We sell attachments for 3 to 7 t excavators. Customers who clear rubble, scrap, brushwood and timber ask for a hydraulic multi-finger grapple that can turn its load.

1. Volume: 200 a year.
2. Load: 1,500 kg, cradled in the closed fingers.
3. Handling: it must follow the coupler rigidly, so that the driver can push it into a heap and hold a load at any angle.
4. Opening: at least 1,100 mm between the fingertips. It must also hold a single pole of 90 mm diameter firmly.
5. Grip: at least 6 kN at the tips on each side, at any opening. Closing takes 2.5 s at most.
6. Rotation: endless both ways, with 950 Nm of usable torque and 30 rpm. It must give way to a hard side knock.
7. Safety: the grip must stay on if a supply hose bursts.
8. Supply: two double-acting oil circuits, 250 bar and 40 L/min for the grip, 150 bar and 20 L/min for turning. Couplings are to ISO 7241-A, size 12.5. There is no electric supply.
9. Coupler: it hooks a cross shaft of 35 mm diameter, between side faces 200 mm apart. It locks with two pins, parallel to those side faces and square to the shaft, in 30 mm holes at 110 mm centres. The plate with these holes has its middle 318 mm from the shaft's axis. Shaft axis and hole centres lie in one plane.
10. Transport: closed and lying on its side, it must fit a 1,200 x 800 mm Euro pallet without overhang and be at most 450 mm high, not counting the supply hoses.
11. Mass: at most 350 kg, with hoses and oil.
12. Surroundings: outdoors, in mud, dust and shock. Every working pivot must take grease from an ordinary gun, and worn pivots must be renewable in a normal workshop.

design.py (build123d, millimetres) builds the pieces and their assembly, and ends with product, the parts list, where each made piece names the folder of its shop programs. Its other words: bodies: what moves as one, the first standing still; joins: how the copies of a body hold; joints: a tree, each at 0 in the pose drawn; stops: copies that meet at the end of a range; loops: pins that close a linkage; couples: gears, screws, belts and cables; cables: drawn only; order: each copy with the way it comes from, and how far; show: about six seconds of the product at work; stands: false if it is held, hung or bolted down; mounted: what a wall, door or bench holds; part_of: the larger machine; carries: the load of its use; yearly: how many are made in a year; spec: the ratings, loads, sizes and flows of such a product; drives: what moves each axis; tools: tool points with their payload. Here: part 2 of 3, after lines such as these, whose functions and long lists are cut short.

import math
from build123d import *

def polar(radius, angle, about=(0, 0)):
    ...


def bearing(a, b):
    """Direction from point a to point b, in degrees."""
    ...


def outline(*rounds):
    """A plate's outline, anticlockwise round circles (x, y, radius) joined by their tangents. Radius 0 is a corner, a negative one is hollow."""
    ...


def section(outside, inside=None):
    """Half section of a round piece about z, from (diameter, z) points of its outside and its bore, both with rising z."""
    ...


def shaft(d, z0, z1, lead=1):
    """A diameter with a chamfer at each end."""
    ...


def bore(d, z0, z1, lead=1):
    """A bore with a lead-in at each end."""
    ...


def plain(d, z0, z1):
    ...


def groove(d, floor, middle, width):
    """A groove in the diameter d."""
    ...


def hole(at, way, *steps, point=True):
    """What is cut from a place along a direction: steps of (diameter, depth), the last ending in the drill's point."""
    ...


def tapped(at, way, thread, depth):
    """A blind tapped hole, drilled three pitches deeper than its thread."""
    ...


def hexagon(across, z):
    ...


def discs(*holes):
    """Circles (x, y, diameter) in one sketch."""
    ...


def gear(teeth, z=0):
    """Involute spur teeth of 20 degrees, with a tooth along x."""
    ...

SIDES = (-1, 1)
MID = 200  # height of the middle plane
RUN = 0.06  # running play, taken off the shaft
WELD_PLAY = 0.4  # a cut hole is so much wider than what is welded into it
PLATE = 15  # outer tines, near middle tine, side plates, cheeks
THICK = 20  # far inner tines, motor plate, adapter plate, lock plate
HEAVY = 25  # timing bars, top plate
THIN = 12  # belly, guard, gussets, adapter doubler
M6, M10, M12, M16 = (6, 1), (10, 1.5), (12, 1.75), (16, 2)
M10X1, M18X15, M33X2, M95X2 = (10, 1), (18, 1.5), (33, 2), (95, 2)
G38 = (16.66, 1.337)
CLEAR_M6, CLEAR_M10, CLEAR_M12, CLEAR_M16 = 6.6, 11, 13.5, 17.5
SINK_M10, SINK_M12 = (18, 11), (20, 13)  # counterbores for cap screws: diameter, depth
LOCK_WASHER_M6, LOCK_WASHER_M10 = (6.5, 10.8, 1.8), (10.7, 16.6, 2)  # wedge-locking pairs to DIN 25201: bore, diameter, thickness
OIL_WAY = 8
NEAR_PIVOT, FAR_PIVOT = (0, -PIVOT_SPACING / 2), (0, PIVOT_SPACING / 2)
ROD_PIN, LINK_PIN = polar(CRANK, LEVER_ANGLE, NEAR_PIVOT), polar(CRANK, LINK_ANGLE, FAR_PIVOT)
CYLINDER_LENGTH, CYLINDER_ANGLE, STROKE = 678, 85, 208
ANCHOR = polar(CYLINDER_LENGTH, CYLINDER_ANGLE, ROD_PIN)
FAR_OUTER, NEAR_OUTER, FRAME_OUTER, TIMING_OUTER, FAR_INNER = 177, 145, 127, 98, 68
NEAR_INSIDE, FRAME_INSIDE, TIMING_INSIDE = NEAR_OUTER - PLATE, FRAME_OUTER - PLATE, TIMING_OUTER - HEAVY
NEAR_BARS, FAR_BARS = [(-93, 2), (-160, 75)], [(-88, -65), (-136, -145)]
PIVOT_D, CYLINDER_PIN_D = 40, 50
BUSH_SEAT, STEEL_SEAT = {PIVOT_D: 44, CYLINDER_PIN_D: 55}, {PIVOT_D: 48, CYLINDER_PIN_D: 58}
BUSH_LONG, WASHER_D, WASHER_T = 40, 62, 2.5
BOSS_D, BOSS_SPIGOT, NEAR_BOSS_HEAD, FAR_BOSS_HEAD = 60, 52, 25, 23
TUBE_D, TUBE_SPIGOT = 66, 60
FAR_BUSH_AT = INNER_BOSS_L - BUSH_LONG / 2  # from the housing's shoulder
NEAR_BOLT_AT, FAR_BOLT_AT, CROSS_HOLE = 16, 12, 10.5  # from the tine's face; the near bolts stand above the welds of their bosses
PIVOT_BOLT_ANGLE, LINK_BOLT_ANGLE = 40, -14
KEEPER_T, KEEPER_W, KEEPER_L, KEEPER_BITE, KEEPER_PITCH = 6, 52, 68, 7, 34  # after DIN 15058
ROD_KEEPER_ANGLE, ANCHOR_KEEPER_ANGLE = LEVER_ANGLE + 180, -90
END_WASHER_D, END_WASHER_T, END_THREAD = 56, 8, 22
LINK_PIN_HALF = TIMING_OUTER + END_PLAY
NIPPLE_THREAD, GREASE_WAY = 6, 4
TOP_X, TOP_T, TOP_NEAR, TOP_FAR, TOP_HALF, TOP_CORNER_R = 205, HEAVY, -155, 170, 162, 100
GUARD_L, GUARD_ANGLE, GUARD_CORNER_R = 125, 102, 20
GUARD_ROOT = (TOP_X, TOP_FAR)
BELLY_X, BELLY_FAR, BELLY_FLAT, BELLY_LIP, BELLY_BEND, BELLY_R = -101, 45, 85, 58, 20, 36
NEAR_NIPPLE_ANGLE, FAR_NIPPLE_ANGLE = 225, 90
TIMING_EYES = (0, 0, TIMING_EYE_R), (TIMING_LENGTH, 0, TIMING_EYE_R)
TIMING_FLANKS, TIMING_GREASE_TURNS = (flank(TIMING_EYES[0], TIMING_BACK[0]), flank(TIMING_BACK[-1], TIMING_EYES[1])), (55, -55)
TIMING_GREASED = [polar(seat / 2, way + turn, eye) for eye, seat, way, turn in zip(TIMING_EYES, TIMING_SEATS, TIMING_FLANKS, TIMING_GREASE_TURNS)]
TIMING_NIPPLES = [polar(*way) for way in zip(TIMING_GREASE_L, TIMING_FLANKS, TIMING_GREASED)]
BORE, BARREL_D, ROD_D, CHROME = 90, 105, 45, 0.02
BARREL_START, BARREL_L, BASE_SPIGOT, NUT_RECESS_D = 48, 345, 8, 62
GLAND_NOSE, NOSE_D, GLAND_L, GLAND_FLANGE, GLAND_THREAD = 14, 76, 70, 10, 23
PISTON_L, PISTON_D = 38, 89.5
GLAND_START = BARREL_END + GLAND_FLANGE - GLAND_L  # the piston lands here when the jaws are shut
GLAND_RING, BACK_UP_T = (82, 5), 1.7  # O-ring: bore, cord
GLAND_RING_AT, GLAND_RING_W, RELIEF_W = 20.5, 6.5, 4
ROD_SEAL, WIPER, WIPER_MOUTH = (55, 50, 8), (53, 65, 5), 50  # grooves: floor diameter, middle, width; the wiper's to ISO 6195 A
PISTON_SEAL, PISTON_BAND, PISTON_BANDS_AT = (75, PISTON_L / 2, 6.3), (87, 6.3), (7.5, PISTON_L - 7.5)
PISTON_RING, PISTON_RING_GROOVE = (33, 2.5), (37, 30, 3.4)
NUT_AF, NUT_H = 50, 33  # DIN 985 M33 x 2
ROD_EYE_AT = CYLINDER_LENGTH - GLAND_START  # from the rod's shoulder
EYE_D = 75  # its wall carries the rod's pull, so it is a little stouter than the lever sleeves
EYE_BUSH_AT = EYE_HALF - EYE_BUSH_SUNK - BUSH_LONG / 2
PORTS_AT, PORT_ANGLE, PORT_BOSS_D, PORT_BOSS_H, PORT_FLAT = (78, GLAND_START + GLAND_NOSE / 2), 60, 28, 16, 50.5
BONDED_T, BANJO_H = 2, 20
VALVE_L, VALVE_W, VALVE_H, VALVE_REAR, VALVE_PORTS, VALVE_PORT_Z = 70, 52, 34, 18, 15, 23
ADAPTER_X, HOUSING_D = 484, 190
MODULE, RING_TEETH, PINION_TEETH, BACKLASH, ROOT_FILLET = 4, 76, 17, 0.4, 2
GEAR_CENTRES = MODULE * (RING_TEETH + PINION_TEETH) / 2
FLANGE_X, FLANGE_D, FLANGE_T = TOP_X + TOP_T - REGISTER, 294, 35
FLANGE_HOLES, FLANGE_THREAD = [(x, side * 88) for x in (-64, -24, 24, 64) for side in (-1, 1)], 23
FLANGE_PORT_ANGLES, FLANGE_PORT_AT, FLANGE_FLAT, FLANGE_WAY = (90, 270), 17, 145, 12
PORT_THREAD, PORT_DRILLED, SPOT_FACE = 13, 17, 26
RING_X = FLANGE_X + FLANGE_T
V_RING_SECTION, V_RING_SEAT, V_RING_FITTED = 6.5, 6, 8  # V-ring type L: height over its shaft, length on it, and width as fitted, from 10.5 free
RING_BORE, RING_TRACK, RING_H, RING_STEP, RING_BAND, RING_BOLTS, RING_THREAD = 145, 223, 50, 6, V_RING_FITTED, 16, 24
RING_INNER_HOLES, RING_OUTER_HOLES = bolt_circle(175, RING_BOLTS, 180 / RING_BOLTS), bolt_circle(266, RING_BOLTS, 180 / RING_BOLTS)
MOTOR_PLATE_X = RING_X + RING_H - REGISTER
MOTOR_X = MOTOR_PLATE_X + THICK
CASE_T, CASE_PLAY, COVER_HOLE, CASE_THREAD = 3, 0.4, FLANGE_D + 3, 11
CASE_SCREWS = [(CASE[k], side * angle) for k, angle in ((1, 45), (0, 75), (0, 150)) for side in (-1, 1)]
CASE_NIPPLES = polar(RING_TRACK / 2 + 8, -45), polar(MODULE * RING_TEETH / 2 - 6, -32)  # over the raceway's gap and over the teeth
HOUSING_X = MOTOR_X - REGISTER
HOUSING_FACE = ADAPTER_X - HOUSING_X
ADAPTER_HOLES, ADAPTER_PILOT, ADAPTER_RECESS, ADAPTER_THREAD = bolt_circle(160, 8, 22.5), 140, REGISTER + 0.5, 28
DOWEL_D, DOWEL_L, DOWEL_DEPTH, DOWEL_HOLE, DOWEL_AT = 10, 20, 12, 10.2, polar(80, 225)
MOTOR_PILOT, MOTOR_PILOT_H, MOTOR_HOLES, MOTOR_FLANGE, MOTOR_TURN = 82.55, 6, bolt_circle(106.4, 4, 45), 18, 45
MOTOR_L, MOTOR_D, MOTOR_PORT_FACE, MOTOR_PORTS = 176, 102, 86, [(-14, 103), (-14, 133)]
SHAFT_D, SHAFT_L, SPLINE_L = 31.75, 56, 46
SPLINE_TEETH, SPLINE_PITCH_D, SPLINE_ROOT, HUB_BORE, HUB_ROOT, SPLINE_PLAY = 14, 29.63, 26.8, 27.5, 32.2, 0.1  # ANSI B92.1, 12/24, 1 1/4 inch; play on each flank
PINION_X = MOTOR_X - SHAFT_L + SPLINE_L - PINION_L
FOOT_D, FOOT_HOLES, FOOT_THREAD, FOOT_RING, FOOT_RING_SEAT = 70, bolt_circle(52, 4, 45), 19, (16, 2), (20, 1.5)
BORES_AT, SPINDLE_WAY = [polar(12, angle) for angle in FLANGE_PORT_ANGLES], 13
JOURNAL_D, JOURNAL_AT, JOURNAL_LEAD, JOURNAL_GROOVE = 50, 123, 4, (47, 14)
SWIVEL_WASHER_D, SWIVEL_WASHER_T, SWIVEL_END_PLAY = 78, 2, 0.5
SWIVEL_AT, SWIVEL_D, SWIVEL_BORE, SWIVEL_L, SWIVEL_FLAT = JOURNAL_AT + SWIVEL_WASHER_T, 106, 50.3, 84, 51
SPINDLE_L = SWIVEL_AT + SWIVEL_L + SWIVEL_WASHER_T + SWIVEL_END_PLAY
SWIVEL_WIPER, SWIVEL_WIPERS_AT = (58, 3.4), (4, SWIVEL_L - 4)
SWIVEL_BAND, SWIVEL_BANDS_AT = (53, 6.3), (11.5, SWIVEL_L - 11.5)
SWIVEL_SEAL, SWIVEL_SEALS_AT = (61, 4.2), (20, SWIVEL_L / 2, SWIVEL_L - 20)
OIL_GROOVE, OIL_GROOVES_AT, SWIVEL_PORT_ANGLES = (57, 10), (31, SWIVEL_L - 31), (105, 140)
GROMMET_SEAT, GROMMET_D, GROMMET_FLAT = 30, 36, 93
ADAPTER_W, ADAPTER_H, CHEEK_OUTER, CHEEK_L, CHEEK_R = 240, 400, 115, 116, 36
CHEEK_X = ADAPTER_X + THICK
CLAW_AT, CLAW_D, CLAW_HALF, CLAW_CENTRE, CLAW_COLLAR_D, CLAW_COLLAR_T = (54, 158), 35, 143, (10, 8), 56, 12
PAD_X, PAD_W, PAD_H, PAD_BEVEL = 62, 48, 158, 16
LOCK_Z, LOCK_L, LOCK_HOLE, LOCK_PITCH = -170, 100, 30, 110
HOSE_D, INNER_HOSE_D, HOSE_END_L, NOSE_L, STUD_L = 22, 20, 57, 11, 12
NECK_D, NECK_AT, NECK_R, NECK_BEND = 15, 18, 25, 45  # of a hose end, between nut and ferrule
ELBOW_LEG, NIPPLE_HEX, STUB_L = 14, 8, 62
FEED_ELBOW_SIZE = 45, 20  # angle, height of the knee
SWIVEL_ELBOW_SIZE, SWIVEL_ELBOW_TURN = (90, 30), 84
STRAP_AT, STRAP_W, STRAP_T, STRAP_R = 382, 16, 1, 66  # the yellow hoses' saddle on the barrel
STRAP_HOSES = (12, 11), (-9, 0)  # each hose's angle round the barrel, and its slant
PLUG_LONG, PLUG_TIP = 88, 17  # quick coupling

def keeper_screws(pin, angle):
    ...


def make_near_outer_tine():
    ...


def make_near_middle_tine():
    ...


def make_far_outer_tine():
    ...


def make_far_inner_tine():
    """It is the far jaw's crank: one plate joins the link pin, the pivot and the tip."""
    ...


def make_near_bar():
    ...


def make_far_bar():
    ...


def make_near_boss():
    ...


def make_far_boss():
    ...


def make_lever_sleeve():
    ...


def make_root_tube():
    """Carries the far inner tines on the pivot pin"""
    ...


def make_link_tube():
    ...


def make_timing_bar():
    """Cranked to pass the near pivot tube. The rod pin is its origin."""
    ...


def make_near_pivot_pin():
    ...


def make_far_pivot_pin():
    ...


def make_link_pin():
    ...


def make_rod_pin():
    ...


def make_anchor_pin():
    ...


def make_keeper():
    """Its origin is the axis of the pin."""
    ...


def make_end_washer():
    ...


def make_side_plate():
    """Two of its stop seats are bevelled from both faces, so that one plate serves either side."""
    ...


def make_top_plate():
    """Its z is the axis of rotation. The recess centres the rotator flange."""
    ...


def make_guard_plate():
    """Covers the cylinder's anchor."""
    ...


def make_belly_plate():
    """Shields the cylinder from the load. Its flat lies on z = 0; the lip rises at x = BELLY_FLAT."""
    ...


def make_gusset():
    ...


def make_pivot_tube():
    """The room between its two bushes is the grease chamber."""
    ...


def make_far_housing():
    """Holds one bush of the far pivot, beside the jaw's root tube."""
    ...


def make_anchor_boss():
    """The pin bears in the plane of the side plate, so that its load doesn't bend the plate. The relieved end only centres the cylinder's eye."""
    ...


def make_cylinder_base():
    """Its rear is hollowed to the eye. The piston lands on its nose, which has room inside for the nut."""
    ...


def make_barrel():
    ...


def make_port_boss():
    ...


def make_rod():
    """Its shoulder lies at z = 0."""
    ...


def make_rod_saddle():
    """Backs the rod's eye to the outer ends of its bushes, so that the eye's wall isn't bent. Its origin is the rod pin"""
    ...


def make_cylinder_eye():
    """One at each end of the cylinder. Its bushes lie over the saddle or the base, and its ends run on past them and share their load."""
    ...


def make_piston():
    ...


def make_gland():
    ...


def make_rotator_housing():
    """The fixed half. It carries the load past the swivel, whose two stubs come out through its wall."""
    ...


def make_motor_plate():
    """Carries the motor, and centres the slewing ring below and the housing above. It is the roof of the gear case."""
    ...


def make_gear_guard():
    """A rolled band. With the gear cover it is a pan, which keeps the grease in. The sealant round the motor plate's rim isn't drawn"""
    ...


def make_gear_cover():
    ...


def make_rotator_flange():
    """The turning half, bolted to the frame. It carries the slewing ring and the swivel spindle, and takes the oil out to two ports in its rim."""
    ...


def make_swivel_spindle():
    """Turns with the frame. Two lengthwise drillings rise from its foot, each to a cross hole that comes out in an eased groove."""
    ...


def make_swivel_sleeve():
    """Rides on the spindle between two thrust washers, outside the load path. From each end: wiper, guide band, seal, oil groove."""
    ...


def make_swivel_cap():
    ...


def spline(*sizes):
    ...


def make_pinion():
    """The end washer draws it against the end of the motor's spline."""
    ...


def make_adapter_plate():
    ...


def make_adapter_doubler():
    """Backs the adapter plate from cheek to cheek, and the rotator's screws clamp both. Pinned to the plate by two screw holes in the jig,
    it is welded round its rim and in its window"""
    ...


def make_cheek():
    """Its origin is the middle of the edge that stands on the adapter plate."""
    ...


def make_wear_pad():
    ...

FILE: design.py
def make_lock_plate():
    """Takes the two locking pins of the excavator's coupler."""
    with BuildPart() as plate:
        with BuildSketch():
            Rectangle(LOCK_L, 2 * (CHEEK_OUTER - PLATE), align=(Align.MIN, Align.CENTER))
            with Locations(*[(CLAW_AT[0], side * LOCK_PITCH / 2) for side in (-1, 1)]):
                Circle(LOCK_HOLE / 2, mode=Mode.SUBTRACT)
        extrude(amount=THICK)
    return plate.part


def make_claw_shaft():
    """The coupler's claws hook under it."""
    with BuildPart() as claw:
        revolve(section(shaft(CLAW_D, -CLAW_HALF, CLAW_HALF, 2)), Axis.Z)
        for side in (-1, 1):
            add(hole((0, 0, side * CLAW_HALF), (0, 0, -side), CLAW_CENTRE), mode=Mode.SUBTRACT)
    return claw.part


def make_claw_collar():
    with BuildPart() as collar:
        outside = [(CLAW_COLLAR_D, 0), (CLAW_COLLAR_D, CLAW_COLLAR_T - 3), (CLAW_COLLAR_D - 6, CLAW_COLLAR_T)]
        revolve(section(outside, bore(CLAW_D + WELD_PLAY, 0, CLAW_COLLAR_T)), Axis.Z)
    return collar.part


# ---------------------------------------------------------------- bought parts


def make_ring(inner, outer, width):
    """A seal, band or washer about its middle plane."""
    with BuildPart() as ring:
        Cylinder(outer / 2, width)
        Hole(inner / 2)
    return ring.part


def make_washer(inner, outer, thickness):
    with BuildPart() as washer:
        revolve(section(plain(outer, 0, thickness), plain(inner, 0, thickness)), Axis.Z)
    return washer.part


def make_bush(pin, length, seats=BUSH_SEAT):
    with BuildPart() as bush:
        add(make_ring(pin, seats[pin], length))
        add(hole((0, 0, 0), (1, 0, 0), (5, pin)), mode=Mode.SUBTRACT)
    return bush.part


def make_o_ring(inner, cord):
    with BuildPart() as ring:
        Torus((inner + cord) / 2, cord / 2)
    return ring.part


def make_cap_screw(d, length):
    with BuildPart() as screw:
        revolve(section([(0.9 * d, -length), (d, 0.05 * d - length), (d, 0), (1.5 * d, 0), (1.5 * d, 0.9 * d), (1.3 * d, d)]), Axis.Z)
        extrude(hexagon(round(0.85 * d), d), -0.55 * d, mode=Mode.SUBTRACT)
    return screw.part


def make_hex_bolt(d, length):
    across, height = {6: (10, 4), 10: (16, 6.4), 12: (18, 7.5), 16: (24, 10)}[d]
    with BuildPart() as bolt:
        revolve(section([(d - 1.2, -length), (d, 0.6 - length), (d, 0)]), Axis.Z)
        extrude(hexagon(across, 0), height)
    return bolt.part


def make_countersunk_screw(length):
    with BuildPart() as screw:
        revolve(section([(8, -length), (M10[0], 1 - length), (M10[0], -6.2), (22.4, 0)]), Axis.Z)
        extrude(hexagon(6, 0), -4.4, mode=Mode.SUBTRACT)
    return screw.part


def make_lock_nut(d, across, height):
    with BuildPart() as nut:
        extrude(hexagon(across, 0), height - 3)
        revolve(section(plain(across - 1, height - 3, height)), Axis.Z)
        Hole(d / 2)
    return nut.part


def make_dowel(d, length):
    with BuildPart() as dowel:
        revolve(section(shaft(d, 0, length, d / 10)), Axis.Z)
    return dowel.part


def make_grease_nipple():
    with BuildPart() as nipple:
        revolve(section([*plain(M10X1[0], -NIPPLE_THREAD, 0), (6, 0), (4.5, 7), (6.5, 9), (4, 11)]), Axis.Z)
        extrude(hexagon(11, 0), 4)
    return nipple.part


def make_motor():
    """The flange lies on z = 0; the block of the relief valves has the ports, which look along y."""
    with BuildPart() as motor:
        revolve(section([*plain(MOTOR_PILOT, -MOTOR_PILOT_H, 0), *plain(84, 0, 66), *plain(MOTOR_D, 66, MOTOR_L - 3), (MOTOR_D - 6, MOTOR_L)]), Axis.Z)
        with BuildSketch():
            RectangleRounded(98, 98, 14)
        extrude(amount=MOTOR_FLANGE)
        with Locations((0, 0, 86)):
            Box(60, MOTOR_PORT_FACE, 64, align=(Align.CENTER, Align.MIN, Align.MIN))
        for _, z in MOTOR_PORTS:
            extrude(Pos(0, 68, z) * Rot(0, 90, 0) * hexagon(22, 30), 14)
        add(hole((0, 0, -MOTOR_PILOT_H), (0, 0, 1), (SHAFT_D + 0.04, 66), point=False), mode=Mode.SUBTRACT)
        extrude(discs(*[(*at, CLEAR_M12) for at in MOTOR_HOLES]), MOTOR_FLANGE, mode=Mode.SUBTRACT)
        for x, z in MOTOR_PORTS:
            add(hole((x, MOTOR_PORT_FACE, z), (0, -1, 0), (G38[0], PORT_THREAD + 1), (12, 24)), mode=Mode.SUBTRACT)
    return motor.part


def make_motor_shaft():
    with BuildPart() as rotor:
        revolve(section(plain(SHAFT_D, SPLINE_L - SHAFT_L, 59.9)), Axis.Z)
        extrude(Pos(0, 0, -SHAFT_L) * spline(SPLINE_ROOT, SHAFT_D), SPLINE_L)
        add(tapped((0, 0, -SHAFT_L), (0, 0, 1), M10, END_THREAD), mode=Mode.SUBTRACT)
    return rotor.part


def raceway(d):
    """The row of balls, as a ridge between the two rings."""
    middle = RING_H / 2
    return [(d, middle - 7), (d + 14, middle), (d, middle + 7)]


def make_slewing_ring_outer():
    height, d = RING_H - RING_STEP, RING_TRACK + 0.1
    with BuildPart() as ring:
        extrude(gear(RING_TEETH, RING_BAND), height - RING_BAND, dir=(0, 0, 1))
        revolve(section([(FLANGE_D - 2, 0), *plain(FLANGE_D, 1, RING_BAND)]), Axis.Z)
        revolve(section([(d + 2, 0), (d, 1), *raceway(d), (d, height)]), Axis.Z, mode=Mode.SUBTRACT)
        add([tapped((*at, 0), (0, 0, 1), M12, RING_THREAD) for at in RING_OUTER_HOLES], mode=Mode.SUBTRACT)
    return ring.part


def make_slewing_ring_inner():
    with BuildPart() as ring:
        revolve(section([(RING_TRACK, RING_STEP), *raceway(RING_TRACK), (RING_TRACK, RING_H)], bore(RING_BORE, RING_STEP, RING_H)), Axis.Z)
        add([hole((*at, RING_STEP), (0, 0, 1), SINK_M12, (CLEAR_M12, RING_H)) for at in RING_INNER_HOLES], mode=Mode.SUBTRACT)
    return ring.part


def make_gear_seal():
    """A V-ring. It is stretched on the slewing ring against the teeth, short of the pinion's end, and its lip presses on the gear cover at z = 0."""
    d, lip, root = FLANGE_D, FLANGE_D + 2 * V_RING_SECTION, V_RING_FITTED - V_RING_SEAT
    with BuildPart() as ring:
        outside = [*plain(lip, -0.4, 0.6), (d + 4, root + 1), (lip - 1, root + 1), (d + 8, V_RING_FITTED)]
        revolve(section(outside, [(lip - 3, -0.4), *plain(d - 1, root, V_RING_FITTED)]), Axis.Z)
    return ring.part


def make_wiper():
    """Its heel lies in the gland's groove, about z = 0, and its lip stands out ahead of the gland."""
    heel, lip = WIPER[2] / 2 - 0.2, GLAND_L - WIPER[1] + 2
    with BuildPart() as wiper:
        outside = [*plain(WIPER[0], -heel, heel), (WIPER_MOUTH - 0.4, heel), (ROD_D + 1.6, lip)]
        revolve(section(outside, [*plain(ROD_D + 1, -heel, heel), (ROD_D - 0.6, lip)]), Axis.Z)
    return wiper.part


def make_grommet():
    with BuildPart() as grommet:
        revolve(section([*plain(GROMMET_SEAT + 0.6, -10, 0), *plain(GROMMET_D, 0, 3)], plain(21.4, -10, 3)), Axis.Z)
    return grommet.part


def strap_seat(angle, slant):
    """Where a hose passes the saddle, and its direction."""
    return Rot(0, 0, angle) * Pos(STRAP_R, 0, 0) * Rot(slant, 0, 0)


def make_hose_saddle():
    """The saddle and the strap that draws it onto the barrel are drawn as one"""
    lobes = [(*polar(STRAP_R, angle), INNER_HOSE_D / 2 + 3) for angle, _ in sorted(STRAP_HOSES)]
    with BuildPart() as saddle:
        extrude(outline((0, 0, BARREL_D / 2 + STRAP_T), *lobes), STRAP_W / 2, both=True)
        Hole(BARREL_D / 2)
        with Locations(*[strap_seat(*seat) for seat in STRAP_HOSES]):
            Cylinder(INNER_HOSE_D / 2, 2 * STRAP_W, mode=Mode.SUBTRACT)
    return saddle.part


def make_holding_valve():
    """The block sits on the base port, at the origin, with its two cartridges behind; its pipe runs along x to a banjo on the rod port."""
    reach, front, level = PORTS_AT[1] - PORTS_AT[0], VALVE_L - VALVE_REAR, BANJO_H / 2 - 2
    with BuildPart() as valve:
        with Locations((-VALVE_REAR, 0, 0)):
            Box(VALVE_L, VALVE_W, VALVE_H, align=(Align.MIN, Align.CENTER, Align.MIN))
        for y in (-VALVE_W / 4, VALVE_W / 4):
            extrude(Pos(0, y, VALVE_H / 2) * Rot(0, -90, 0) * hexagon(22, VALVE_REAR), 14)
        add(hole((front, 0, level), (1, 0, 0), (12, reach - front), point=False))
        extrude(discs((reach, 0, PORT_BOSS_D)), BANJO_H)
        add(hole((0, 0, VALVE_H), (0, 0, -1), (33, VALVE_H - BANJO_H), point=False), mode=Mode.SUBTRACT)
        for x in (0, reach):
            add(hole((x, 0, 0), (0, 0, 1), (17, 4), (21, BANJO_H - 4), (17, BANJO_H), point=False), mode=Mode.SUBTRACT)
        add(hole((30, 0, level), (1, 0, 0), (OIL_WAY, reach - 30), point=False), mode=Mode.SUBTRACT)
        for y, x, end in ((-VALVE_PORTS, 20, 0), (VALVE_PORTS, 34, 34)):
            add(hole((front, y, VALVE_PORT_Z), (-1, 0, 0), (G38[0], PORT_THREAD + 1), (OIL_WAY, front - x + 5)), mode=Mode.SUBTRACT)
            add(hole((x, y, VALVE_PORT_Z), (0, 0, -1), (7, VALVE_PORT_Z - level + 3.5), point=False), mode=Mode.SUBTRACT)
            way = Vector(end - x, -y)
            add(hole((x, y, level), way, (6, way.length), point=False), mode=Mode.SUBTRACT)
    return valve.part


BANJO_BOLT_L = BANJO_H + 2 * BONDED_T + STUD_L


def make_banjo_bolt():
    with BuildPart() as bolt:
        revolve(section(plain(G38[0], -BANJO_BOLT_L, 0)), Axis.Z)
        extrude(hexagon(22, 0), 8)
        add(hole((0, 0, -BANJO_BOLT_L), (0, 0, 1), (OIL_WAY + 1, BANJO_BOLT_L - 6)), mode=Mode.SUBTRACT)
        with Locations((0, 0, -BONDED_T - BANJO_H / 2)):
            Cylinder(3.5, 20, rotation=(0, 90, 0), mode=Mode.SUBTRACT)
    return bolt.part


def straight_fitting(thread, shank, across):
    """A stud that seats on z = 0, with its nose for a hose end at z = shank."""
    with BuildPart() as fitting:
        revolve(section([*plain(thread[0], -STUD_L, 0), *plain(across, 0, shank - 1), *plain(M18X15[0], shank - 1, shank + NOSE_L)]), Axis.Z)
        extrude(hexagon(across + 0.02, shank - NIPPLE_HEX), NIPPLE_HEX)
        Hole(OIL_WAY / 2)
    return fitting.part


def make_valve_nipple():
    return straight_fitting(G38, NIPPLE_HEX, 22)


def make_swivel_stub():
    return straight_fitting(G38, STUB_L, 22)


def elbow_nose(angle, height):
    """Where the nose of an elbow begins: it leans from z toward x."""
    return Pos(0, 0, height) * Rot(0, angle, 0) * Pos(0, 0, ELBOW_LEG)


def make_elbow(angle, height):
    knee, way = (0, 0, height), (math.sin(math.radians(angle)), 0, math.cos(math.radians(angle)))
    with BuildPart() as elbow:
        revolve(section([*plain(G38[0], -STUD_L, 0), *plain(19, 0, height)]), Axis.Z)
        extrude(hexagon(22, 0), 6)
        with Locations(knee):
            Box(21, 21, 21, rotation=(0, angle, 0))
        add(hole(knee, way, (20, ELBOW_LEG), (M18X15[0], ELBOW_LEG + NOSE_L), point=False))
        add(hole((0, 0, -STUD_L), (0, 0, 1), (OIL_WAY + 1, STUD_L + height + 2)), mode=Mode.SUBTRACT)
        add(hole(knee, way, (OIL_WAY, ELBOW_LEG + NOSE_L)), mode=Mode.SUBTRACT)
    return elbow.part


def make_hose_end():
    """Swivel nut and crimped ferrule. z = 0 is the root of the nose that it screws onto."""
    inside = [*plain(M18X15[0], 1, NOSE_L), *plain(OIL_WAY, NOSE_L, 26), *plain(HOSE_D + 0.4, 26, HOSE_END_L)]
    with BuildPart() as end:
        extrude(hexagon(22, 1), 15)
        revolve(section([*plain(NECK_D, 16, 21), (22, 21), (27, 24), (27, HOSE_END_L)]), Axis.Z)
        revolve(section(inside), Axis.Z, mode=Mode.SUBTRACT)
    return end.part


def bent_neck():
    """How the bend moves the ferrule."""
    return Pos(NECK_R, 0, NECK_AT) * Rot(0, NECK_BEND, 0) * Pos(-NECK_R, 0, -NECK_AT)


def make_bent_hose_end():
    neck = Plane.XY.offset(NECK_AT)
    nut, ferrule = (make_hose_end().split(neck, side) for side in (Keep.BOTTOM, Keep.TOP))
    with BuildPart() as end:
        with BuildSketch(neck):
            Circle(NECK_D / 2)
            Circle(OIL_WAY / 2, mode=Mode.SUBTRACT)
        revolve(axis=Axis((NECK_R, 0, NECK_AT), (0, 1, 0)), revolution_arc=NECK_BEND)
        add([nut, bent_neck() * ferrule])
    return end.part


def make_quick_coupling():
    """Male half to ISO 7241-A, size 12.5. Its nose for the hose end begins at z = 0."""
    with BuildPart() as plug:
        tip = [(PLUG_TIP, -PLUG_LONG), (20.5, 3 - PLUG_LONG), *groove(20.5, 17, -74, 5), (20.5, -60), *plain(24, -60, -1), *plain(M18X15[0], -1, NOSE_L)]
        revolve(section(tip), Axis.Z)
        extrude(hexagon(27, -16), 16)
        Hole(OIL_WAY / 2)
    return plug.part


# ---------------------------------------------------------------- places

X, Y, Z = Vector(1, 0, 0), Vector(0, 1, 0), Vector(0, 0, 1)
MIDDLE = Pos(0, 0, MID)
NEAR, FAR = MIDDLE * Pos(NEAR_PIVOT), MIDDLE * Pos(FAR_PIVOT)
AT_ROD_PIN, AT_LINK_PIN, AT_ANCHOR = MIDDLE * Pos(ROD_PIN), MIDDLE * Pos(LINK_PIN), MIDDLE * Pos(ANCHOR)
TIMING = AT_ROD_PIN * Rot(0, 0, bearing(ROD_PIN, LINK_PIN))
ALONG_ROD = (*polar(-1, CYLINDER_ANGLE), 0)
CYLINDER = Plane((*ANCHOR, MID), x_dir=(*polar(1, CYLINDER_ANGLE - 90), 0), z_dir=ALONG_ROD).location
PORT_SIDE = CYLINDER * Rot(0, 0, PORT_ANGLE)
FLIP = Rot(180, 0, 0)
OUTWARD = Rot(0, 90, 0)  # turns z to x

def up(z):
    return Pos(0, 0, z)


def pair(outer, thickness):
    """Two plates, the lower first, whose outer faces lie so far from the middle plane."""
    return [up(-outer), up(outer - thickness)]


def ends(z):
    """Two places that look away from the middle plane, the lower first."""
    return [FLIP * up(z), up(z)]


def radial(radius, angle, z=0):
    """A place on a round piece that looks outward."""
    return Pos(0, 0, z) * Rot(0, 0, angle) * Pos(radius, 0, 0) * OUTWARD


def on_axis(x):
    """On the axis of rotation: z looks to the adapter and y up."""
    return Plane((x, 0, MID), x_dir=(0, 1, 0), z_dir=(1, 0, 0)).location


def upright(x, y, z=0):
    """For a plate that stands along x: its y looks up and its thickness runs toward -y."""
    return Pos(x, y, MID + z) * Rot(90, 0, 0)


FLANGE, RING, HOUSING, SWIVEL = on_axis(FLANGE_X), on_axis(RING_X), on_axis(HOUSING_X), on_axis(RING_X + SWIVEL_AT)
MOTOR = on_axis(MOTOR_X) * Pos(GEAR_CENTRES, 0) * Rot(0, 0, MOTOR_TURN)
PINION = on_axis(PINION_X) * Pos(GEAR_CENTRES, 0)
END_WASHERS = [*(AT_LINK_PIN * end for end in ends(LINK_PIN_HALF)), PINION * FLIP]
SWIVEL_CAP = RING * up(SPINDLE_L)
GUARD_SCREWS = [on_axis(MOTOR_PLATE_X) * Pos(rim[:2]) * radial(rim[2] + CASE_PLAY + CASE_T, angle, THICK / 2) for rim, angle in CASE_SCREWS]
PISTON, GLAND, STRAP = CYLINDER * up(GLAND_START - PISTON_L), CYLINDER * up(GLAND_START), CYLINDER * up(STRAP_AT)
PORT_BOSSES = [PORT_SIDE * radial(PORT_FLAT, 0, z) * Rot(0, 0, 180) for z in PORTS_AT]
VALVE = PORT_BOSSES[0] * up(PORT_BOSS_H + BONDED_T)
KEEPERS = [AT_ROD_PIN * Rot(0, 0, ROD_KEEPER_ANGLE) * up(-NEAR_OUTER - KEEPER_T), AT_ANCHOR * Rot(0, 0, ANCHOR_KEEPER_ANGLE) * up(-FRAME_OUTER - KEEPER_T)]
KEEPER_SCREWS = [keeper * Pos(at) * FLIP for keeper in KEEPERS for at in keeper_screws((0, 0), 0)]
NEAR_BOLTS, FAR_BOLTS = NEAR * Rot(0, 0, PIVOT_BOLT_ANGLE), FAR * Rot(0, 0, PIVOT_BOLT_ANGLE)
CROSS_BOLTS = [jaw * up(side * z) for jaw, z in ((NEAR_BOLTS, NEAR_OUTER + NEAR_BOLT_AT), (FAR_BOLTS, FAR_OUTER + FAR_BOLT_AT)) for side in SIDES]
CROSS_BOLTS.append(AT_LINK_PIN * Rot(0, 0, LINK_BOLT_ANGLE))
PIVOT_TUBE = NEAR * Rot(0, 0, NEAR_NIPPLE_ANGLE)
FAR_HOUSINGS = [FAR * Rot(0, 0, FAR_NIPPLE_ANGLE) * end * FLIP for end in ends(FRAME_INSIDE)]
PIVOT_BUSHES = [PIVOT_TUBE * end for end in ends(FRAME_OUTER - BUSH_LONG / 2)] + [housing * up(FAR_BUSH_AT) for housing in FAR_HOUSINGS]
EYES = [AT_ANCHOR * Rot(0, 0, CYLINDER_ANGLE), AT_ROD_PIN * Rot(0, 0, CYLINDER_ANGLE + 180)]
TIMING_LEVELS = [TIMING * up(side * (TIMING_OUTER - HEAVY / 2)) for side in SIDES]
TIMING_ROD_EYES, TIMING_LINK_EYES = (
    [level * Pos(eye[:2]) * Rot(0, 0, bearing(eye, greased)) for level in TIMING_LEVELS] for eye, greased in zip(TIMING_EYES, TIMING_GREASED))
NIPPLES = [*(tube * radial(TUBE_D / 2, 0) for tube in (PIVOT_TUBE, *PIVOT_BUSHES[2:])), *(eye * radial(EYE_D / 2, 0) for eye in EYES),
           *(level * Pos(at) * radial(0, angle) for at, angle in zip(TIMING_NIPPLES, TIMING_FLANKS) for level in TIMING_LEVELS),
           *(on_axis(MOTOR_X) * Pos(at) for at in CASE_NIPPLES)]

# Fittings, and the noses that take the hose ends
FEED_ELBOW, MOTOR_NIPPLE = (MOTOR * Pos(x, MOTOR_PORT_FACE, z) * Rot(-90, 0, 0) for x, z in MOTOR_PORTS)
SWIVEL_STUBS = [SWIVEL * radial(SWIVEL_FLAT, angle, z) for angle, z in zip(SWIVEL_PORT_ANGLES, OIL_GROOVES_AT)]
GROMMETS = [stub * up(GROMMET_FLAT - SWIVEL_FLAT) for stub in SWIVEL_STUBS]
SWIVEL_ELBOWS = [FLANGE * radial(FLANGE_FLAT, angle, FLANGE_PORT_AT) * Rot(0, 0, -side * SWIVEL_ELBOW_TURN) for angle, side in zip(FLANGE_PORT_ANGLES, SIDES)]
VALVE_NIPPLES = [VALVE * Pos(VALVE_L - VALVE_REAR, side * VALVE_PORTS, VALVE_PORT_Z) * OUTWARD for side in SIDES]
CARRIER_NOSES = [FEED_ELBOW * elbow_nose(*FEED_ELBOW_SIZE), MOTOR_NIPPLE * up(NIPPLE_HEX), *(stub * up(STUB_L) * Rot(0, 0, -90) for stub in SWIVEL_STUBS)]
CARRIER_ENDS = [*CARRIER_NOSES[:3], CARRIER_NOSES[3] * bent_neck()]
SWIVEL_NOSES = [elbow * elbow_nose(*SWIVEL_ELBOW_SIZE) for elbow in SWIVEL_ELBOWS]
VALVE_NOSES = [nipple * up(NIPPLE_HEX) for nipple in VALVE_NIPPLES]

# The carrier hoses are laid over the grapple for transport: three couplings stand on the floor inside the jaws, the fourth behind them
TAIL_LEAN, TAIL_HEADING = 18, -56
COUPLINGS = [Pos(x, y, PLUG_LONG) for x, y in ((-128, 18), (-129, -16), (-138, -66))]
COUPLINGS.append(Pos(-173, 336) * Rot(0, 0, TAIL_HEADING) * Rot(0, TAIL_LEAN, 0) * Pos(-PLUG_TIP / 2, 0, PLUG_LONG))
TAIL_LIFT, TAIL_SWING = 420, (410, 0, 280)

if __name__ == "__main__":
    near_outer_tine, far_outer_tine, far_inner_tine = make_near_outer_tine(), make_far_outer_tine(), make_far_inner_tine()
    near_bar, far_bar, near_boss, far_boss = make_near_bar(), make_far_bar(), make_near_boss(), make_far_boss()
    lever_sleeve, timing_bar, keeper, end_washer, cylinder_eye = make_lever_sleeve(), make_timing_bar(), make_keeper(), make_end_washer(), make_cylinder_eye()
    side_plate, gusset, far_housing, anchor_boss, port_boss = make_side_plate(), make_gusset(), make_far_housing(), make_anchor_boss(), make_port_boss()
    cheek, wear_pad, claw_collar = make_cheek(), make_wear_pad(), make_claw_collar()
    cross_bolt, lock_nut, keeper_screw, end_screw = make_hex_bolt(10, 75), make_lock_nut(M10[0], 16, 11.4), make_hex_bolt(10, 20), make_countersunk_screw(25)
    inner_screw, outer_screw, spindle_screw, adapter_screw = make_cap_screw(12, 65), make_cap_screw(12, 40), make_cap_screw(10, 40), make_cap_screw(16, 60)
    flange_bolt, motor_screw, guard_screw, large_washer = make_hex_bolt(16, 45), make_hex_bolt(12, 35), make_hex_bolt(6, 12), make_washer(17, 30, 3)
    hose_end, grease_nipple, quick_coupling = make_hose_end(), make_grease_nipple(), make_quick_coupling()
    assembly = Compound(children=[
        # adapter
        on_axis(ADAPTER_X) * make_adapter_plate(),  # Adapter plate-1
        on_axis(CHEEK_X) * make_adapter_doubler(),  # Adapter doubler-1
        *[upright(CHEEK_X, y) * cheek for y in (PLATE - CHEEK_OUTER, CHEEK_OUTER)],  # Cheek
        *[upright(CHEEK_X + PAD_X, y, -ADAPTER_H / 2) * wear_pad for y in (-CHEEK_OUTER, CHEEK_OUTER + PLATE)],  # Wear pad
        Pos(CHEEK_X, 0, MID + LOCK_Z) * make_lock_plate(),  # Lock plate-1
        upright(CHEEK_X, 0) * Pos(CLAW_AT) * make_claw_shaft(),  # Claw shaft-1
        *[upright(CHEEK_X, 0) * Pos(CLAW_AT) * end * claw_collar for end in ends(CHEEK_OUTER)[::-1]],  # Claw collar
        *[on_axis(CHEEK_X + THIN) * Pos(at) * large_washer for at in ADAPTER_HOLES],  # Adapter washer
        *[on_axis(CHEEK_X + THIN) * Pos(*at, 3) * adapter_screw for at in ADAPTER_HOLES],  # Adapter screw
        # rotator
        HOUSING * make_rotator_housing(),  # Rotator housing-1
        on_axis(MOTOR_PLATE_X) * make_motor_plate(),  # Motor plate-1
        *[HOUSING * Pos(*DOWEL_AT, z - DOWEL_L / 2) * make_dowel(DOWEL_D, DOWEL_L) for z in (0, HOUSING_FACE)],  # Dowel
        MOTOR * make_motor(),  # Motor-1
        PINION * up(MOTOR_X - PINION_X) * make_motor_shaft(),  # Motor shaft-1
        *[MOTOR * Pos(*at, MOTOR_FLANGE) * Rot(0, 0, bearing((0, 0), at) + 30) * motor_screw for at in MOTOR_HOLES],  # Motor screw
        PINION * make_pinion(),  # Pinion-1
        RING * make_slewing_ring_inner(),  # Slewing ring inner-1
        RING * make_slewing_ring_outer(),  # Slewing ring outer-1
        *[RING * Pos(*at, RING_STEP + SINK_M12[1]) * FLIP * inner_screw for at in RING_INNER_HOLES],  # Inner ring screw
        *[FLANGE * Pos(*at, SINK_M12[1]) * FLIP * outer_screw for at in RING_OUTER_HOLES],  # Outer ring screw
        RING * make_gear_guard(),  # Gear guard-1
        RING * up(-CASE_T) * make_gear_cover(),  # Gear cover-1
        RING * make_gear_seal(),  # Gear seal-1
        *[place * make_washer(*LOCK_WASHER_M6) for place in GUARD_SCREWS],  # Guard lock washer
        *[place * up(LOCK_WASHER_M6[2]) * guard_screw for place in GUARD_SCREWS],  # Guard screw
        FLANGE * make_rotator_flange(),  # Rotator flange-1
        *[on_axis(TOP_X) * Pos(at) * FLIP * large_washer for at in FLANGE_HOLES],  # Flange washer
        *[on_axis(TOP_X) * Pos(*at, -3) * FLIP * flange_bolt for at in FLANGE_HOLES],  # Flange bolt
        # swivel
        RING * make_swivel_spindle(),  # Swivel spindle-1
        *[RING * Pos(*at, -FOOT_RING_SEAT[1] / 2) * make_o_ring(*FOOT_RING) for at in BORES_AT],  # Spindle ring
        *[FLANGE * Pos(*at, SINK_M10[1]) * FLIP * spindle_screw for at in FOOT_HOLES],  # Spindle screw
        SWIVEL * make_swivel_sleeve(),  # Swivel sleeve-1
        *[SWIVEL * up(z) * make_ring(JOURNAL_D - 1.2, SWIVEL_WIPER[0], 2.5) for z in SWIVEL_WIPERS_AT],  # Swivel wiper
        *[SWIVEL * up(z) * make_ring(JOURNAL_D, SWIVEL_BAND[0], 6) for z in SWIVEL_BANDS_AT],  # Swivel band
        *[SWIVEL * up(z) * make_ring(JOURNAL_D - 1.6, SWIVEL_SEAL[0], 3) for z in SWIVEL_SEALS_AT],  # Swivel seal
        *[SWIVEL * up(z) * make_washer(JOURNAL_D + 0.5, SWIVEL_WASHER_D, SWIVEL_WASHER_T) for z in (-SWIVEL_WASHER_T, SWIVEL_L)],  # Swivel washer
        SWIVEL_CAP * make_swivel_cap(),  # Swivel cap-1
        # frame
        *[MIDDLE * level * side_plate for level in pair(FRAME_OUTER, PLATE)],  # Side plate
        on_axis(TOP_X) * make_top_plate(),  # Top plate-1
        MIDDLE * Pos(GUARD_ROOT) * Rot(0, 0, GUARD_ANGLE) * Rot(90, 0, 0) * make_guard_plate(),  # Guard plate-1
        Plane((BELLY_X, BELLY_FAR, MID), x_dir=(0, -1, 0), z_dir=(1, 0, 0)).location * make_belly_plate(),  # Belly plate-1
        *[MIDDLE * end * Pos(TOP_X, THIN / 2) * Rot(90, 0, 0) * gusset for end in ends(FRAME_OUTER)],  # Gusset
        PIVOT_TUBE * make_pivot_tube(),  # Pivot tube-1
        *[place * far_housing for place in FAR_HOUSINGS],  # Far housing
        *[AT_ANCHOR * end * FLIP * anchor_boss for end in ends(FRAME_INSIDE)],  # Anchor boss
        *[place * make_bush(PIVOT_D, BUSH_LONG) for place in PIVOT_BUSHES],  # Pivot bush
        *[pivot * end * make_ring(PIVOT_D + 0.3, WASHER_D, WASHER_T) for pivot in (NEAR, FAR) for end in ends(FRAME_OUTER + WASHER_T / 2)],  # Thrust washer
        # three-tine jaw
        *[NEAR * level * near_outer_tine for level in pair(NEAR_OUTER, PLATE)],  # Near outer tine
        NEAR * up(-PLATE / 2) * make_near_middle_tine(),  # Near middle tine-1
        *[NEAR * Pos(at) * near_bar for at in NEAR_BARS],  # Near bar
        *[NEAR_BOLTS * end * near_boss for end in ends(NEAR_OUTER)],  # Near boss
        *[AT_ROD_PIN * end * FLIP * lever_sleeve for end in ends(NEAR_INSIDE)],  # Lever sleeve
        NEAR_BOLTS * make_near_pivot_pin(),  # Near pivot pin-1
        AT_ROD_PIN * Rot(0, 0, ROD_KEEPER_ANGLE) * make_rod_pin(),  # Rod pin-1
        # four-tine jaw
        *[FAR * level * far_outer_tine for level in pair(FAR_OUTER, PLATE)],  # Far outer tine
        *[FAR * level * far_inner_tine for level in pair(FAR_INNER, THICK)],  # Far inner tine
        *[FAR * Pos(at) * far_bar for at in FAR_BARS],  # Far bar
        *[FAR_BOLTS * end * far_boss for end in ends(FAR_OUTER)],  # Far boss
        FAR * make_root_tube(),  # Root tube-1
        FAR_BOLTS * make_far_pivot_pin(),  # Far pivot pin-1
        CROSS_BOLTS[-1] * make_link_tube(),  # Link tube-1
        CROSS_BOLTS[-1] * make_link_pin(),  # Link pin-1
        # timing bars
        *[TIMING * level * timing_bar for level in pair(TIMING_OUTER, HEAVY)],  # Timing bar
        *[eye * make_bush(CYLINDER_PIN_D, HEAVY, STEEL_SEAT) for eye in TIMING_ROD_EYES],  # Timing bush large
        *[eye * make_bush(PIVOT_D, HEAVY, STEEL_SEAT) for eye in TIMING_LINK_EYES],  # Timing bush small
        # cylinder
        CYLINDER * make_cylinder_base(),  # Cylinder base-1
        PORT_SIDE * up(BARREL_START) * make_barrel(),  # Barrel-1
        *[boss * port_boss for boss in PORT_BOSSES],  # Port boss
        GLAND * make_gland(),  # Gland-1
        GLAND * up(GLAND_RING_AT) * make_o_ring(*GLAND_RING),  # Gland ring-1
        GLAND * up(GLAND_RING_AT + (GLAND_RING_W + BACK_UP_T) / 2) * make_ring(GLAND_RING[0], BORE, BACK_UP_T),  # Back-up ring-1
        GLAND * up(ROD_SEAL[1]) * make_ring(ROD_D - 1.6, ROD_SEAL[0], 5.6),  # Rod seal-1
        GLAND * up(WIPER[1]) * make_wiper(),  # Wiper-1
        GLAND * make_rod(),  # Rod-1
        GLAND * up(ROD_EYE_AT) * FLIP * make_rod_saddle(),  # Rod saddle-1
        *[eye * cylinder_eye for eye in EYES],  # Cylinder eye
        PISTON * make_piston(),  # Piston-1
        PISTON * up(PISTON_SEAL[1]) * make_ring(PISTON_SEAL[0], BORE + 2.2, 4.6),  # Piston seal-1
        *[PISTON * up(z) * make_ring(PISTON_BAND[0], BORE - RUN, 6) for z in PISTON_BANDS_AT],  # Piston band
        PISTON * up(PISTON_RING_GROOVE[1]) * make_o_ring(*PISTON_RING),  # Piston ring-1
        PISTON * FLIP * make_lock_nut(M33X2[0], NUT_AF, NUT_H),  # Piston nut-1
        *[eye * end * make_bush(CYLINDER_PIN_D, BUSH_LONG) for eye in EYES for end in ends(EYE_BUSH_AT)],  # Cylinder bush
        AT_ANCHOR * Rot(0, 0, ANCHOR_KEEPER_ANGLE) * make_anchor_pin(),  # Anchor pin-1
        VALVE * make_holding_valve(),  # Holding valve-1
        *[boss * up(PORT_BOSS_H + BONDED_T / 2 + z) * make_ring(17.3, 24, BONDED_T) for boss in PORT_BOSSES for z in (0, BONDED_T + BANJO_H)],  # Bonded seal
        *[boss * up(PORT_BOSS_H + 2 * BONDED_T + BANJO_H) * make_banjo_bolt() for boss in PORT_BOSSES],  # Banjo bolt
        # pin locks and greasing
        *[place * end_washer for place in END_WASHERS],  # End washer
        *[place * up(END_WASHER_T - 0.1) * end_screw for place in (*END_WASHERS, SWIVEL_CAP)],  # End screw
        *[place * keeper for place in KEEPERS],  # Keeper
        *[place * make_washer(*LOCK_WASHER_M10) for place in KEEPER_SCREWS],  # Keeper lock washer
        *[place * up(LOCK_WASHER_M10[2]) * keeper_screw for place in KEEPER_SCREWS],  # Keeper screw
        *[place * radial(BOSS_D / 2, 180) * cross_bolt for place in CROSS_BOLTS],  # Cross bolt
        *[place * radial(BOSS_D / 2, 0) * lock_nut for place in CROSS_BOLTS],  # Lock nut
        *[place * grease_nipple for place in NIPPLES],  # Grease nipple
        # hose fittings
        *[place * make_swivel_stub() for place in SWIVEL_STUBS],  # Swivel stub
        *[place * make_grommet() for place in GROMMETS],  # Grommet
        FEED_ELBOW * make_elbow(*FEED_ELBOW_SIZE),  # Feed elbow-1
        *[place * make_elbow(*SWIVEL_ELBOW_SIZE) for place in SWIVEL_ELBOWS],  # Swivel elbow
        *[place * make_valve_nipple() for place in (*VALVE_NIPPLES, MOTOR_NIPPLE)],  # Valve nipple
        STRAP * make_hose_saddle(),  # Hose saddle-1
        *[nose * hose_end for nose in CARRIER_NOSES[:3] + SWIVEL_NOSES + VALVE_NOSES + COUPLINGS],  # Hose end
        CARRIER_NOSES[3] * make_bent_hose_end(),  # Bent hose end-1
        *[place * quick_coupling for place in COUPLINGS],  # Quick coupling
    ])

# ---------------------------------------------------------------- the product

BLACK, GREEN = "#0d0f14 paint", "#1c7a24 paint"
WEAR = "wear steel 450 HB"
S355, ALLOY, NICKEL_ALLOY, IRON = "structural steel S355", "alloy steel 42CrMo4", "alloy steel 34CrNiMo6", "ductile iron"


def copies(piece, *numbers):
    """Names of copies: the first so many, or those from one number to another."""
    first, last = (1, *numbers)[-2:]
    return [f"{piece}-{k}" for k in range(first, last + 1)]


def made(material, finish, *names):
    return {name: {"folder": name.lower().replace(" ", "_"), "material": material, "finish": finish} for name in names}


def bought(name, finish="zinc steel", material="steel", **more):
    return {"bought": name, "finish": finish, "material": material, **more}


def thread(size, start, end, male=True):
    return {"male": male, "d": size[0], "pitch": size[1], "from": list(start), "to": list(end)}


def along_z(size, z0, z1, male=True):
    return thread(size, (0, 0, z0), (0, 0, z1), male)


def elbow(angle, height):
    nose = elbow_nose(angle, height)
    threads = [along_z(G38, 0, -STUD_L), thread(M18X15, nose.position, (nose * up(NOSE_L)).position)]
    return bought(f"adjustable elbow {angle} degrees G3/8 to M18x1.5 12L, {height} to the knee, 315 bar", threads=threads)


def seal(name):
    return bought(name, "black rubber", "rubber NBR")


def bush(name):
    """Drawn as pressed in: free, it is 0.05 to 0.09 larger than its H7 seat"""
    return bought(f"wrapped bronze bush ISO 3547 {name}", "bronze", "phosphor bronze")


def steel_bush(name):
    """Drawn as pressed in: free, it is 0.03 to 0.06 larger than its H7 seat"""
    return bought(f"case-hardened steel bush {name}, 60 HRC, with grease grooves", "steel")


ORBITAL_MOTOR = "hydraulic orbital motor 125 cm3, splined, on taper roller bearings, 265 Nm at 150 bar, with crossover relief valves at 175 bar"
SLEWING_RING = "four-point ball slewing bearing 145 x 312 x 50 with 76 hardened outer teeth, module 4"
VALVE_FRONT = VALVE_L - VALVE_REAR

pieces = {
    **made(WEAR, BLACK, "Near outer tine", "Near middle tine", "Far outer tine", "Far inner tine", "Side plate", "Timing bar", "Near bar", "Far bar"),
    **made(S355, BLACK, "Near boss", "Far boss", "Lever sleeve", "Link tube", "Root tube", "Keeper", "End washer"),
    **made(S355, BLACK, "Top plate", "Guard plate", "Belly plate", "Gusset", "Pivot tube", "Far housing", "Anchor boss"),
    **made(S355, BLACK, "Cylinder base", "Barrel", "Port boss", "Cylinder eye", "Rod saddle"),
    **made(S355, BLACK, "Rotator housing", "Rotator flange", "Motor plate", "Gear guard", "Gear cover", "Swivel sleeve", "Swivel cap"),
    **made(S355, GREEN, "Adapter plate", "Adapter doubler", "Cheek", "Wear pad", "Lock plate", "Claw shaft", "Claw collar"),
    **made(ALLOY, "blackened steel", "Near pivot pin", "Link pin", "Rod pin", "Anchor pin", "Pinion"),
    **made(NICKEL_ALLOY, "blackened steel", "Far pivot pin"),
    **made(S355, "chrome", "Rod", "Swivel spindle"),
    **made(IRON, "blackened steel", "Piston"),
    **made(IRON, BLACK, "Gland"),
    "Motor": bought(ORBITAL_MOTOR, BLACK, "cast iron", grams=11000, threads=[
        thread(G38, (x, MOTOR_PORT_FACE, z), (x, MOTOR_PORT_FACE - PORT_THREAD - 1, z), male=False) for x, z in MOTOR_PORTS]),
    "Motor shaft": bought(ORBITAL_MOTOR, "steel", grams=680, threads=[along_z(M10, -SHAFT_L, END_THREAD - SHAFT_L, male=False)]),
    "Slewing ring inner": bought(SLEWING_RING, "blackened steel", grams=7200),
    "Slewing ring outer": bought(SLEWING_RING, "blackened steel", grams=10000, threads=[
        thread(M12, (*at, 0), (*at, RING_THREAD), male=False) for at in RING_OUTER_HOLES]),
    "Holding valve": bought("double counterbalance valve G3/8 with banjo pipe, 350 bar, 40 L/min, relieving at 300 bar", grams=1050, threads=[
        thread(G38, (VALVE_FRONT, side * VALVE_PORTS, VALVE_PORT_Z), (VALVE_FRONT - PORT_THREAD - 1, side * VALVE_PORTS, VALVE_PORT_Z), male=False) for side in SIDES]),
    "Pivot bush": bush("40x44x40"),
    "Cylinder bush": bush("50x55x40"),
    "Timing bush large": steel_bush("50x58x25"),
    "Timing bush small": steel_bush("40x48x25"),
    "Thrust washer": bought("hardened thrust washer 40x62x2.5", "blackened steel"),
    "Swivel washer": bought("bronze thrust washer 50x78x2", "bronze", "phosphor bronze"),
    # Swivel and piston seals are a PTFE ring on an NBR ring, drawn as one rubber ring
    "Swivel seal": seal("rotary glide seal PTFE on NBR 50x61, 300 bar"),
    "Swivel wiper": seal("dirt seal NBR 50x58"),
    "Gear seal": seal("V-ring NBR V-300L, for shafts of 290 to 310"),
    "Grommet": seal("grommet NBR 22x30"),
    "Piston seal": seal("piston glide seal PTFE on NBR 90x75, 400 bar"),
    "Rod seal": seal("rod seal NBR 45x55, 400 bar"),
    "Wiper": seal("rod wiper NBR 45x53"),
    "Gland ring": {"bought": "ORING 82x5", "material": "rubber NBR"},
    "Piston ring": {"bought": "ORING 33x2.5", "material": "rubber NBR"},
    "Spindle ring": {"bought": "ORING 16x2", "material": "rubber NBR"},
    "Back-up ring": bought("split back-up ring PTFE 82x90x1.7", "white plastic", "PTFE", flexible=True),
    "Swivel band": bought("guide band PTFE-bronze 6x1.5, cut to length", "brown plastic", "PTFE", flexible=True),
    "Piston band": bought("guide band PTFE-bronze 6x1.5, cut to length", "brown plastic", "PTFE", flexible=True),
    "Bonded seal": bought("bonded seal washer G3/8, steel and NBR"),
    "Banjo bolt": bought("banjo bolt G3/8", threads=[along_z(G38, STUD_L + BONDED_T - BANJO_BOLT_L, -BANJO_BOLT_L)]),

    "Grease nipple": bought("grease nipple DIN 71412 M10x1", threads=[along_z(M10X1, 0, -NIPPLE_THREAD)]),
    # Tightened to 800 Nm: its preload of 150 kN keeps the piston on its shoulder under the full pull
    "Piston nut": bought("lock nut DIN 985 M33x2", threads=[along_z(M33X2, 0, NUT_H, male=False)]),
    "Swivel stub": bought("long straight stud fitting G3/8 to M18x1.5 12L, 315 bar", threads=[along_z(G38, 0, -STUD_L), along_z(M18X15, STUB_L, STUB_L + NOSE_L)]),
    "Valve nipple": bought("straight stud fitting G3/8 to M18x1.5 12L, 315 bar", threads=[along_z(G38, 0, -STUD_L), along_z(M18X15, NIPPLE_HEX, NIPPLE_HEX + NOSE_L)]),
    "Feed elbow": elbow(*FEED_ELBOW_SIZE),
    "Swivel elbow": {**elbow(*SWIVEL_ELBOW_SIZE), "finish": BLACK},
    "Hose end": bought("crimped hose end DKOL M18x1.5 for DN 10 hose, 280 bar", threads=[along_z(M18X15, 1, NOSE_L, male=False)]),
    "Bent hose end": bought("crimped hose end DKOL 45 degrees M18x1.5 for DN 10 hose, 280 bar", threads=[along_z(M18X15, 1, NOSE_L, male=False)]),
    "Quick coupling": bought("hydraulic quick coupling plug ISO 7241-A 12.5, 250 bar", "blackened steel", threads=[along_z(M18X15, 0, NOSE_L)]),
    "Hose saddle": bought("twin hose saddle clamp for a cylinder of 105, with stainless strap", "black plastic", "PA6"),
    # Screws are class 10.9. Those without a lock nut or locking washer, and the gland, are set in threadlocker, which no join names
    "Adapter screw": {"bought": "ISO4762 M16x60"},
    "Adapter washer": {"bought": "ISO7089 M16"},
    "Inner ring screw": {"bought": "ISO4762 M12x65"},
    "Outer ring screw": {"bought": "ISO4762 M12x40"},
    "Flange bolt": {"bought": "ISO4017 M16x45"},
    "Flange washer": {"bought": "ISO7089 M16"},
    "Spindle screw": {"bought": "ISO4762 M10x40"},
    "Motor screw": {"bought": "ISO4017 M12x35"},
    "Guard screw": {"bought": "ISO4017 M6x12", "finish": BLACK},
    "End screw": {"bought": "ISO10642 M10x25"},
    "Keeper screw": {"bought": "ISO4017 M10x20", "finish": BLACK},
    "Cross bolt": {"bought": "ISO4017 M10x75", "finish": BLACK},
    "Lock nut": {"bought": "ISO7040 M10", "finish": BLACK},
    "Dowel": {"bought": "ISO2338 10x20"},
    # The two halves of a pair come stuck together and are drawn as one plain ring
    "Guard lock washer": bought("wedge-locking washer pair DIN 25201 M6", BLACK),
    "Keeper lock washer": bought("wedge-locking washer pair DIN 25201 M10", BLACK),
}
pieces["Barrel"]["threads"] = [along_z(M95X2, BARREL_L - GLAND_THREAD, BARREL_L, male=False)]
pieces["Gland"]["threads"] = [along_z(M95X2, GLAND_L - GLAND_FLANGE - GLAND_THREAD, GLAND_L - GLAND_FLANGE - RELIEF_W)]

SIDE_PLATES, GUSSETS, CHEEKS = copies("Side plate", 2), copies("Gusset", 2), copies("Cheek", 2)
NEAR_OUTER_TINES, FAR_OUTER_TINES, FAR_INNER_TINES = copies("Near outer tine", 2), copies("Far outer tine", 2), copies("Far inner tine", 2)
NEAR_TINES, FAR_TINES = [*NEAR_OUTER_TINES, "Near middle tine-1"], FAR_OUTER_TINES + FAR_INNER_TINES
TAILS = [f"hose tail {k}" for k in range(1, 5)]

bodies = {
    "adapter": ["Adapter plate-1"],
    "frame": [*SIDE_PLATES, *GUSSETS, "Top plate-1", "Guard plate-1", "Belly plate-1", "Pivot tube-1", *copies("Far housing", 2),
              *copies("Anchor boss", 2), *copies("Pivot bush", 4), *copies("Thrust washer", 4), *copies("Grease nipple", 3),
              "Anchor pin-1", "Keeper-2", *copies("Keeper screw", 3, 4), *copies("Keeper lock washer", 3, 4),
              "Rotator flange-1", *copies("Flange bolt", 8), *copies("Flange washer", 8), "Slewing ring outer-1", *copies("Outer ring screw", RING_BOLTS), "Gear seal-1",
              "Swivel spindle-1", *copies("Spindle ring", 2), *copies("Spindle screw", 4), *copies("Swivel washer", 2), "Swivel cap-1", "End screw-4",
              *copies("Swivel elbow", 2), *copies("Hose end", 4, 5)],
    "pinion": ["Pinion-1", "Motor shaft-1", "End washer-3", "End screw-3"],
    "near jaw": [*NEAR_TINES, *copies("Near bar", 2), *copies("Near boss", 2), *copies("Lever sleeve", 2), "Near pivot pin-1", "Rod pin-1",
                 "Keeper-1", *copies("Keeper screw", 2), *copies("Keeper lock washer", 2), *copies("Cross bolt", 2), *copies("Lock nut", 2)],
    "far jaw": [*FAR_TINES, *copies("Far bar", 2), *copies("Far boss", 2), "Far pivot pin-1", "Root tube-1", "Link tube-1", "Link pin-1", *copies("End washer", 2),
                *copies("End screw", 2), *copies("Cross bolt", 3, 5), *copies("Lock nut", 3, 5)],
    "lower timing bar": ["Timing bar-1", "Timing bush large-1", "Timing bush small-1", "Grease nipple-6", "Grease nipple-8"],
    "upper timing bar": ["Timing bar-2", "Timing bush large-2", "Timing bush small-2", "Grease nipple-7", "Grease nipple-9"],
    "barrel": ["Barrel-1", "Cylinder base-1", "Cylinder eye-1", *copies("Port boss", 2), "Gland-1", "Gland ring-1", "Back-up ring-1", "Rod seal-1", "Wiper-1",
               *copies("Cylinder bush", 2), "Grease nipple-4", "Holding valve-1", *copies("Bonded seal", 4), *copies("Banjo bolt", 2), *copies("Valve nipple", 2),
               *copies("Hose end", 6, 7), "Hose saddle-1"],
    "rod": ["Rod-1", "Rod saddle-1", "Cylinder eye-2", "Piston-1", "Piston seal-1", *copies("Piston band", 2), "Piston ring-1", "Piston nut-1", *copies("Cylinder bush", 3, 4), "Grease nipple-5"],
    **{tail: [f"Quick coupling-{k}", f"Hose end-{7 + k}"] for k, tail in enumerate(TAILS, 1)},
}


def each(kind, these, those):
    """Every one of these is joined to every one of those."""
    return [[a, b, kind] for a in these for b in those]


def in_turn(kind, these, those):
    return [[a, b, kind] for a, b in zip(these, those)]


# Welds are MAG. Three go right through: the barrel's, with the base's spigot as backing, the rod's on its saddle,
# for which the welder grinds the rod's end to a chisel point, and the guard plate's, for which bevels are ground on the side plates' edges
# under it and on its own end at the top plate.
# The others are fillets. Pivot tube and far housings are welded on the
# inside only, so that the thrust washers lie flat, and so are the far bosses, under their cross bolts. On the near outer tines the
# fillets have legs of 6. The beads, the bevels for the guard plate and the chisel point are not drawn
joins = [
    *each("weld", SIDE_PLATES, ["Top plate-1", "Guard plate-1", "Belly plate-1", "Pivot tube-1"]),
    *each("weld", ["Top plate-1"], [*GUSSETS, "Guard plate-1"]),
    *in_turn("weld", SIDE_PLATES * 3, GUSSETS + copies("Anchor boss", 2) + copies("Far housing", 2)),
    *each("weld", NEAR_TINES, copies("Near bar", 2)),
    *in_turn("weld", NEAR_OUTER_TINES * 2, copies("Near boss", 2) + copies("Lever sleeve", 2)),
    *each("weld", FAR_TINES, copies("Far bar", 2)),
    *each("weld", FAR_INNER_TINES, ["Link tube-1", "Root tube-1"]),
    *in_turn("weld", FAR_OUTER_TINES, copies("Far boss", 2)),
    *each("weld", ["Barrel-1"], ["Cylinder base-1", *copies("Port boss", 2)]),
    *in_turn("weld", ["Cylinder base-1", "Rod saddle-1"], copies("Cylinder eye", 2)),
    ["Rod-1", "Rod saddle-1", "weld"],
    ["Gear guard-1", "Gear cover-1", "weld"],
    *each("weld", CHEEKS, ["Adapter plate-1", "Adapter doubler-1", "Lock plate-1", "Claw shaft-1"]),
    *each("weld", ["Adapter plate-1"], ["Adapter doubler-1", "Lock plate-1"]),
    *in_turn("weld", CHEEKS * 2, copies("Wear pad", 2) + copies("Claw collar", 2)),
    *in_turn("press", copies("Pivot bush", 4), ["Pivot tube-1"] * 2 + copies("Far housing", 2)),
    *in_turn("press", copies("Cylinder bush", 4), ["Cylinder eye-1"] * 2 + ["Cylinder eye-2"] * 2),
    *in_turn("press", copies("Timing bush large", 2) + copies("Timing bush small", 2), copies("Timing bar", 2) * 2),
    # Dowel pins, m6 in H7, are only tapped in; each is shut in by the piece that it enters
    *each("press", copies("Dowel", 2), ["Rotator housing-1"]),
    *each("press", copies("Grommet", 2), ["Rotator housing-1"]),
    ["Hose saddle-1", "Barrel-1", "clamp"],
]


def hinge(name, on, at, axis, **more):
    return {"name": name, "type": "hinge", "on": on, "moves": name, "at": [*at, MID], "axis": list(axis), **more}
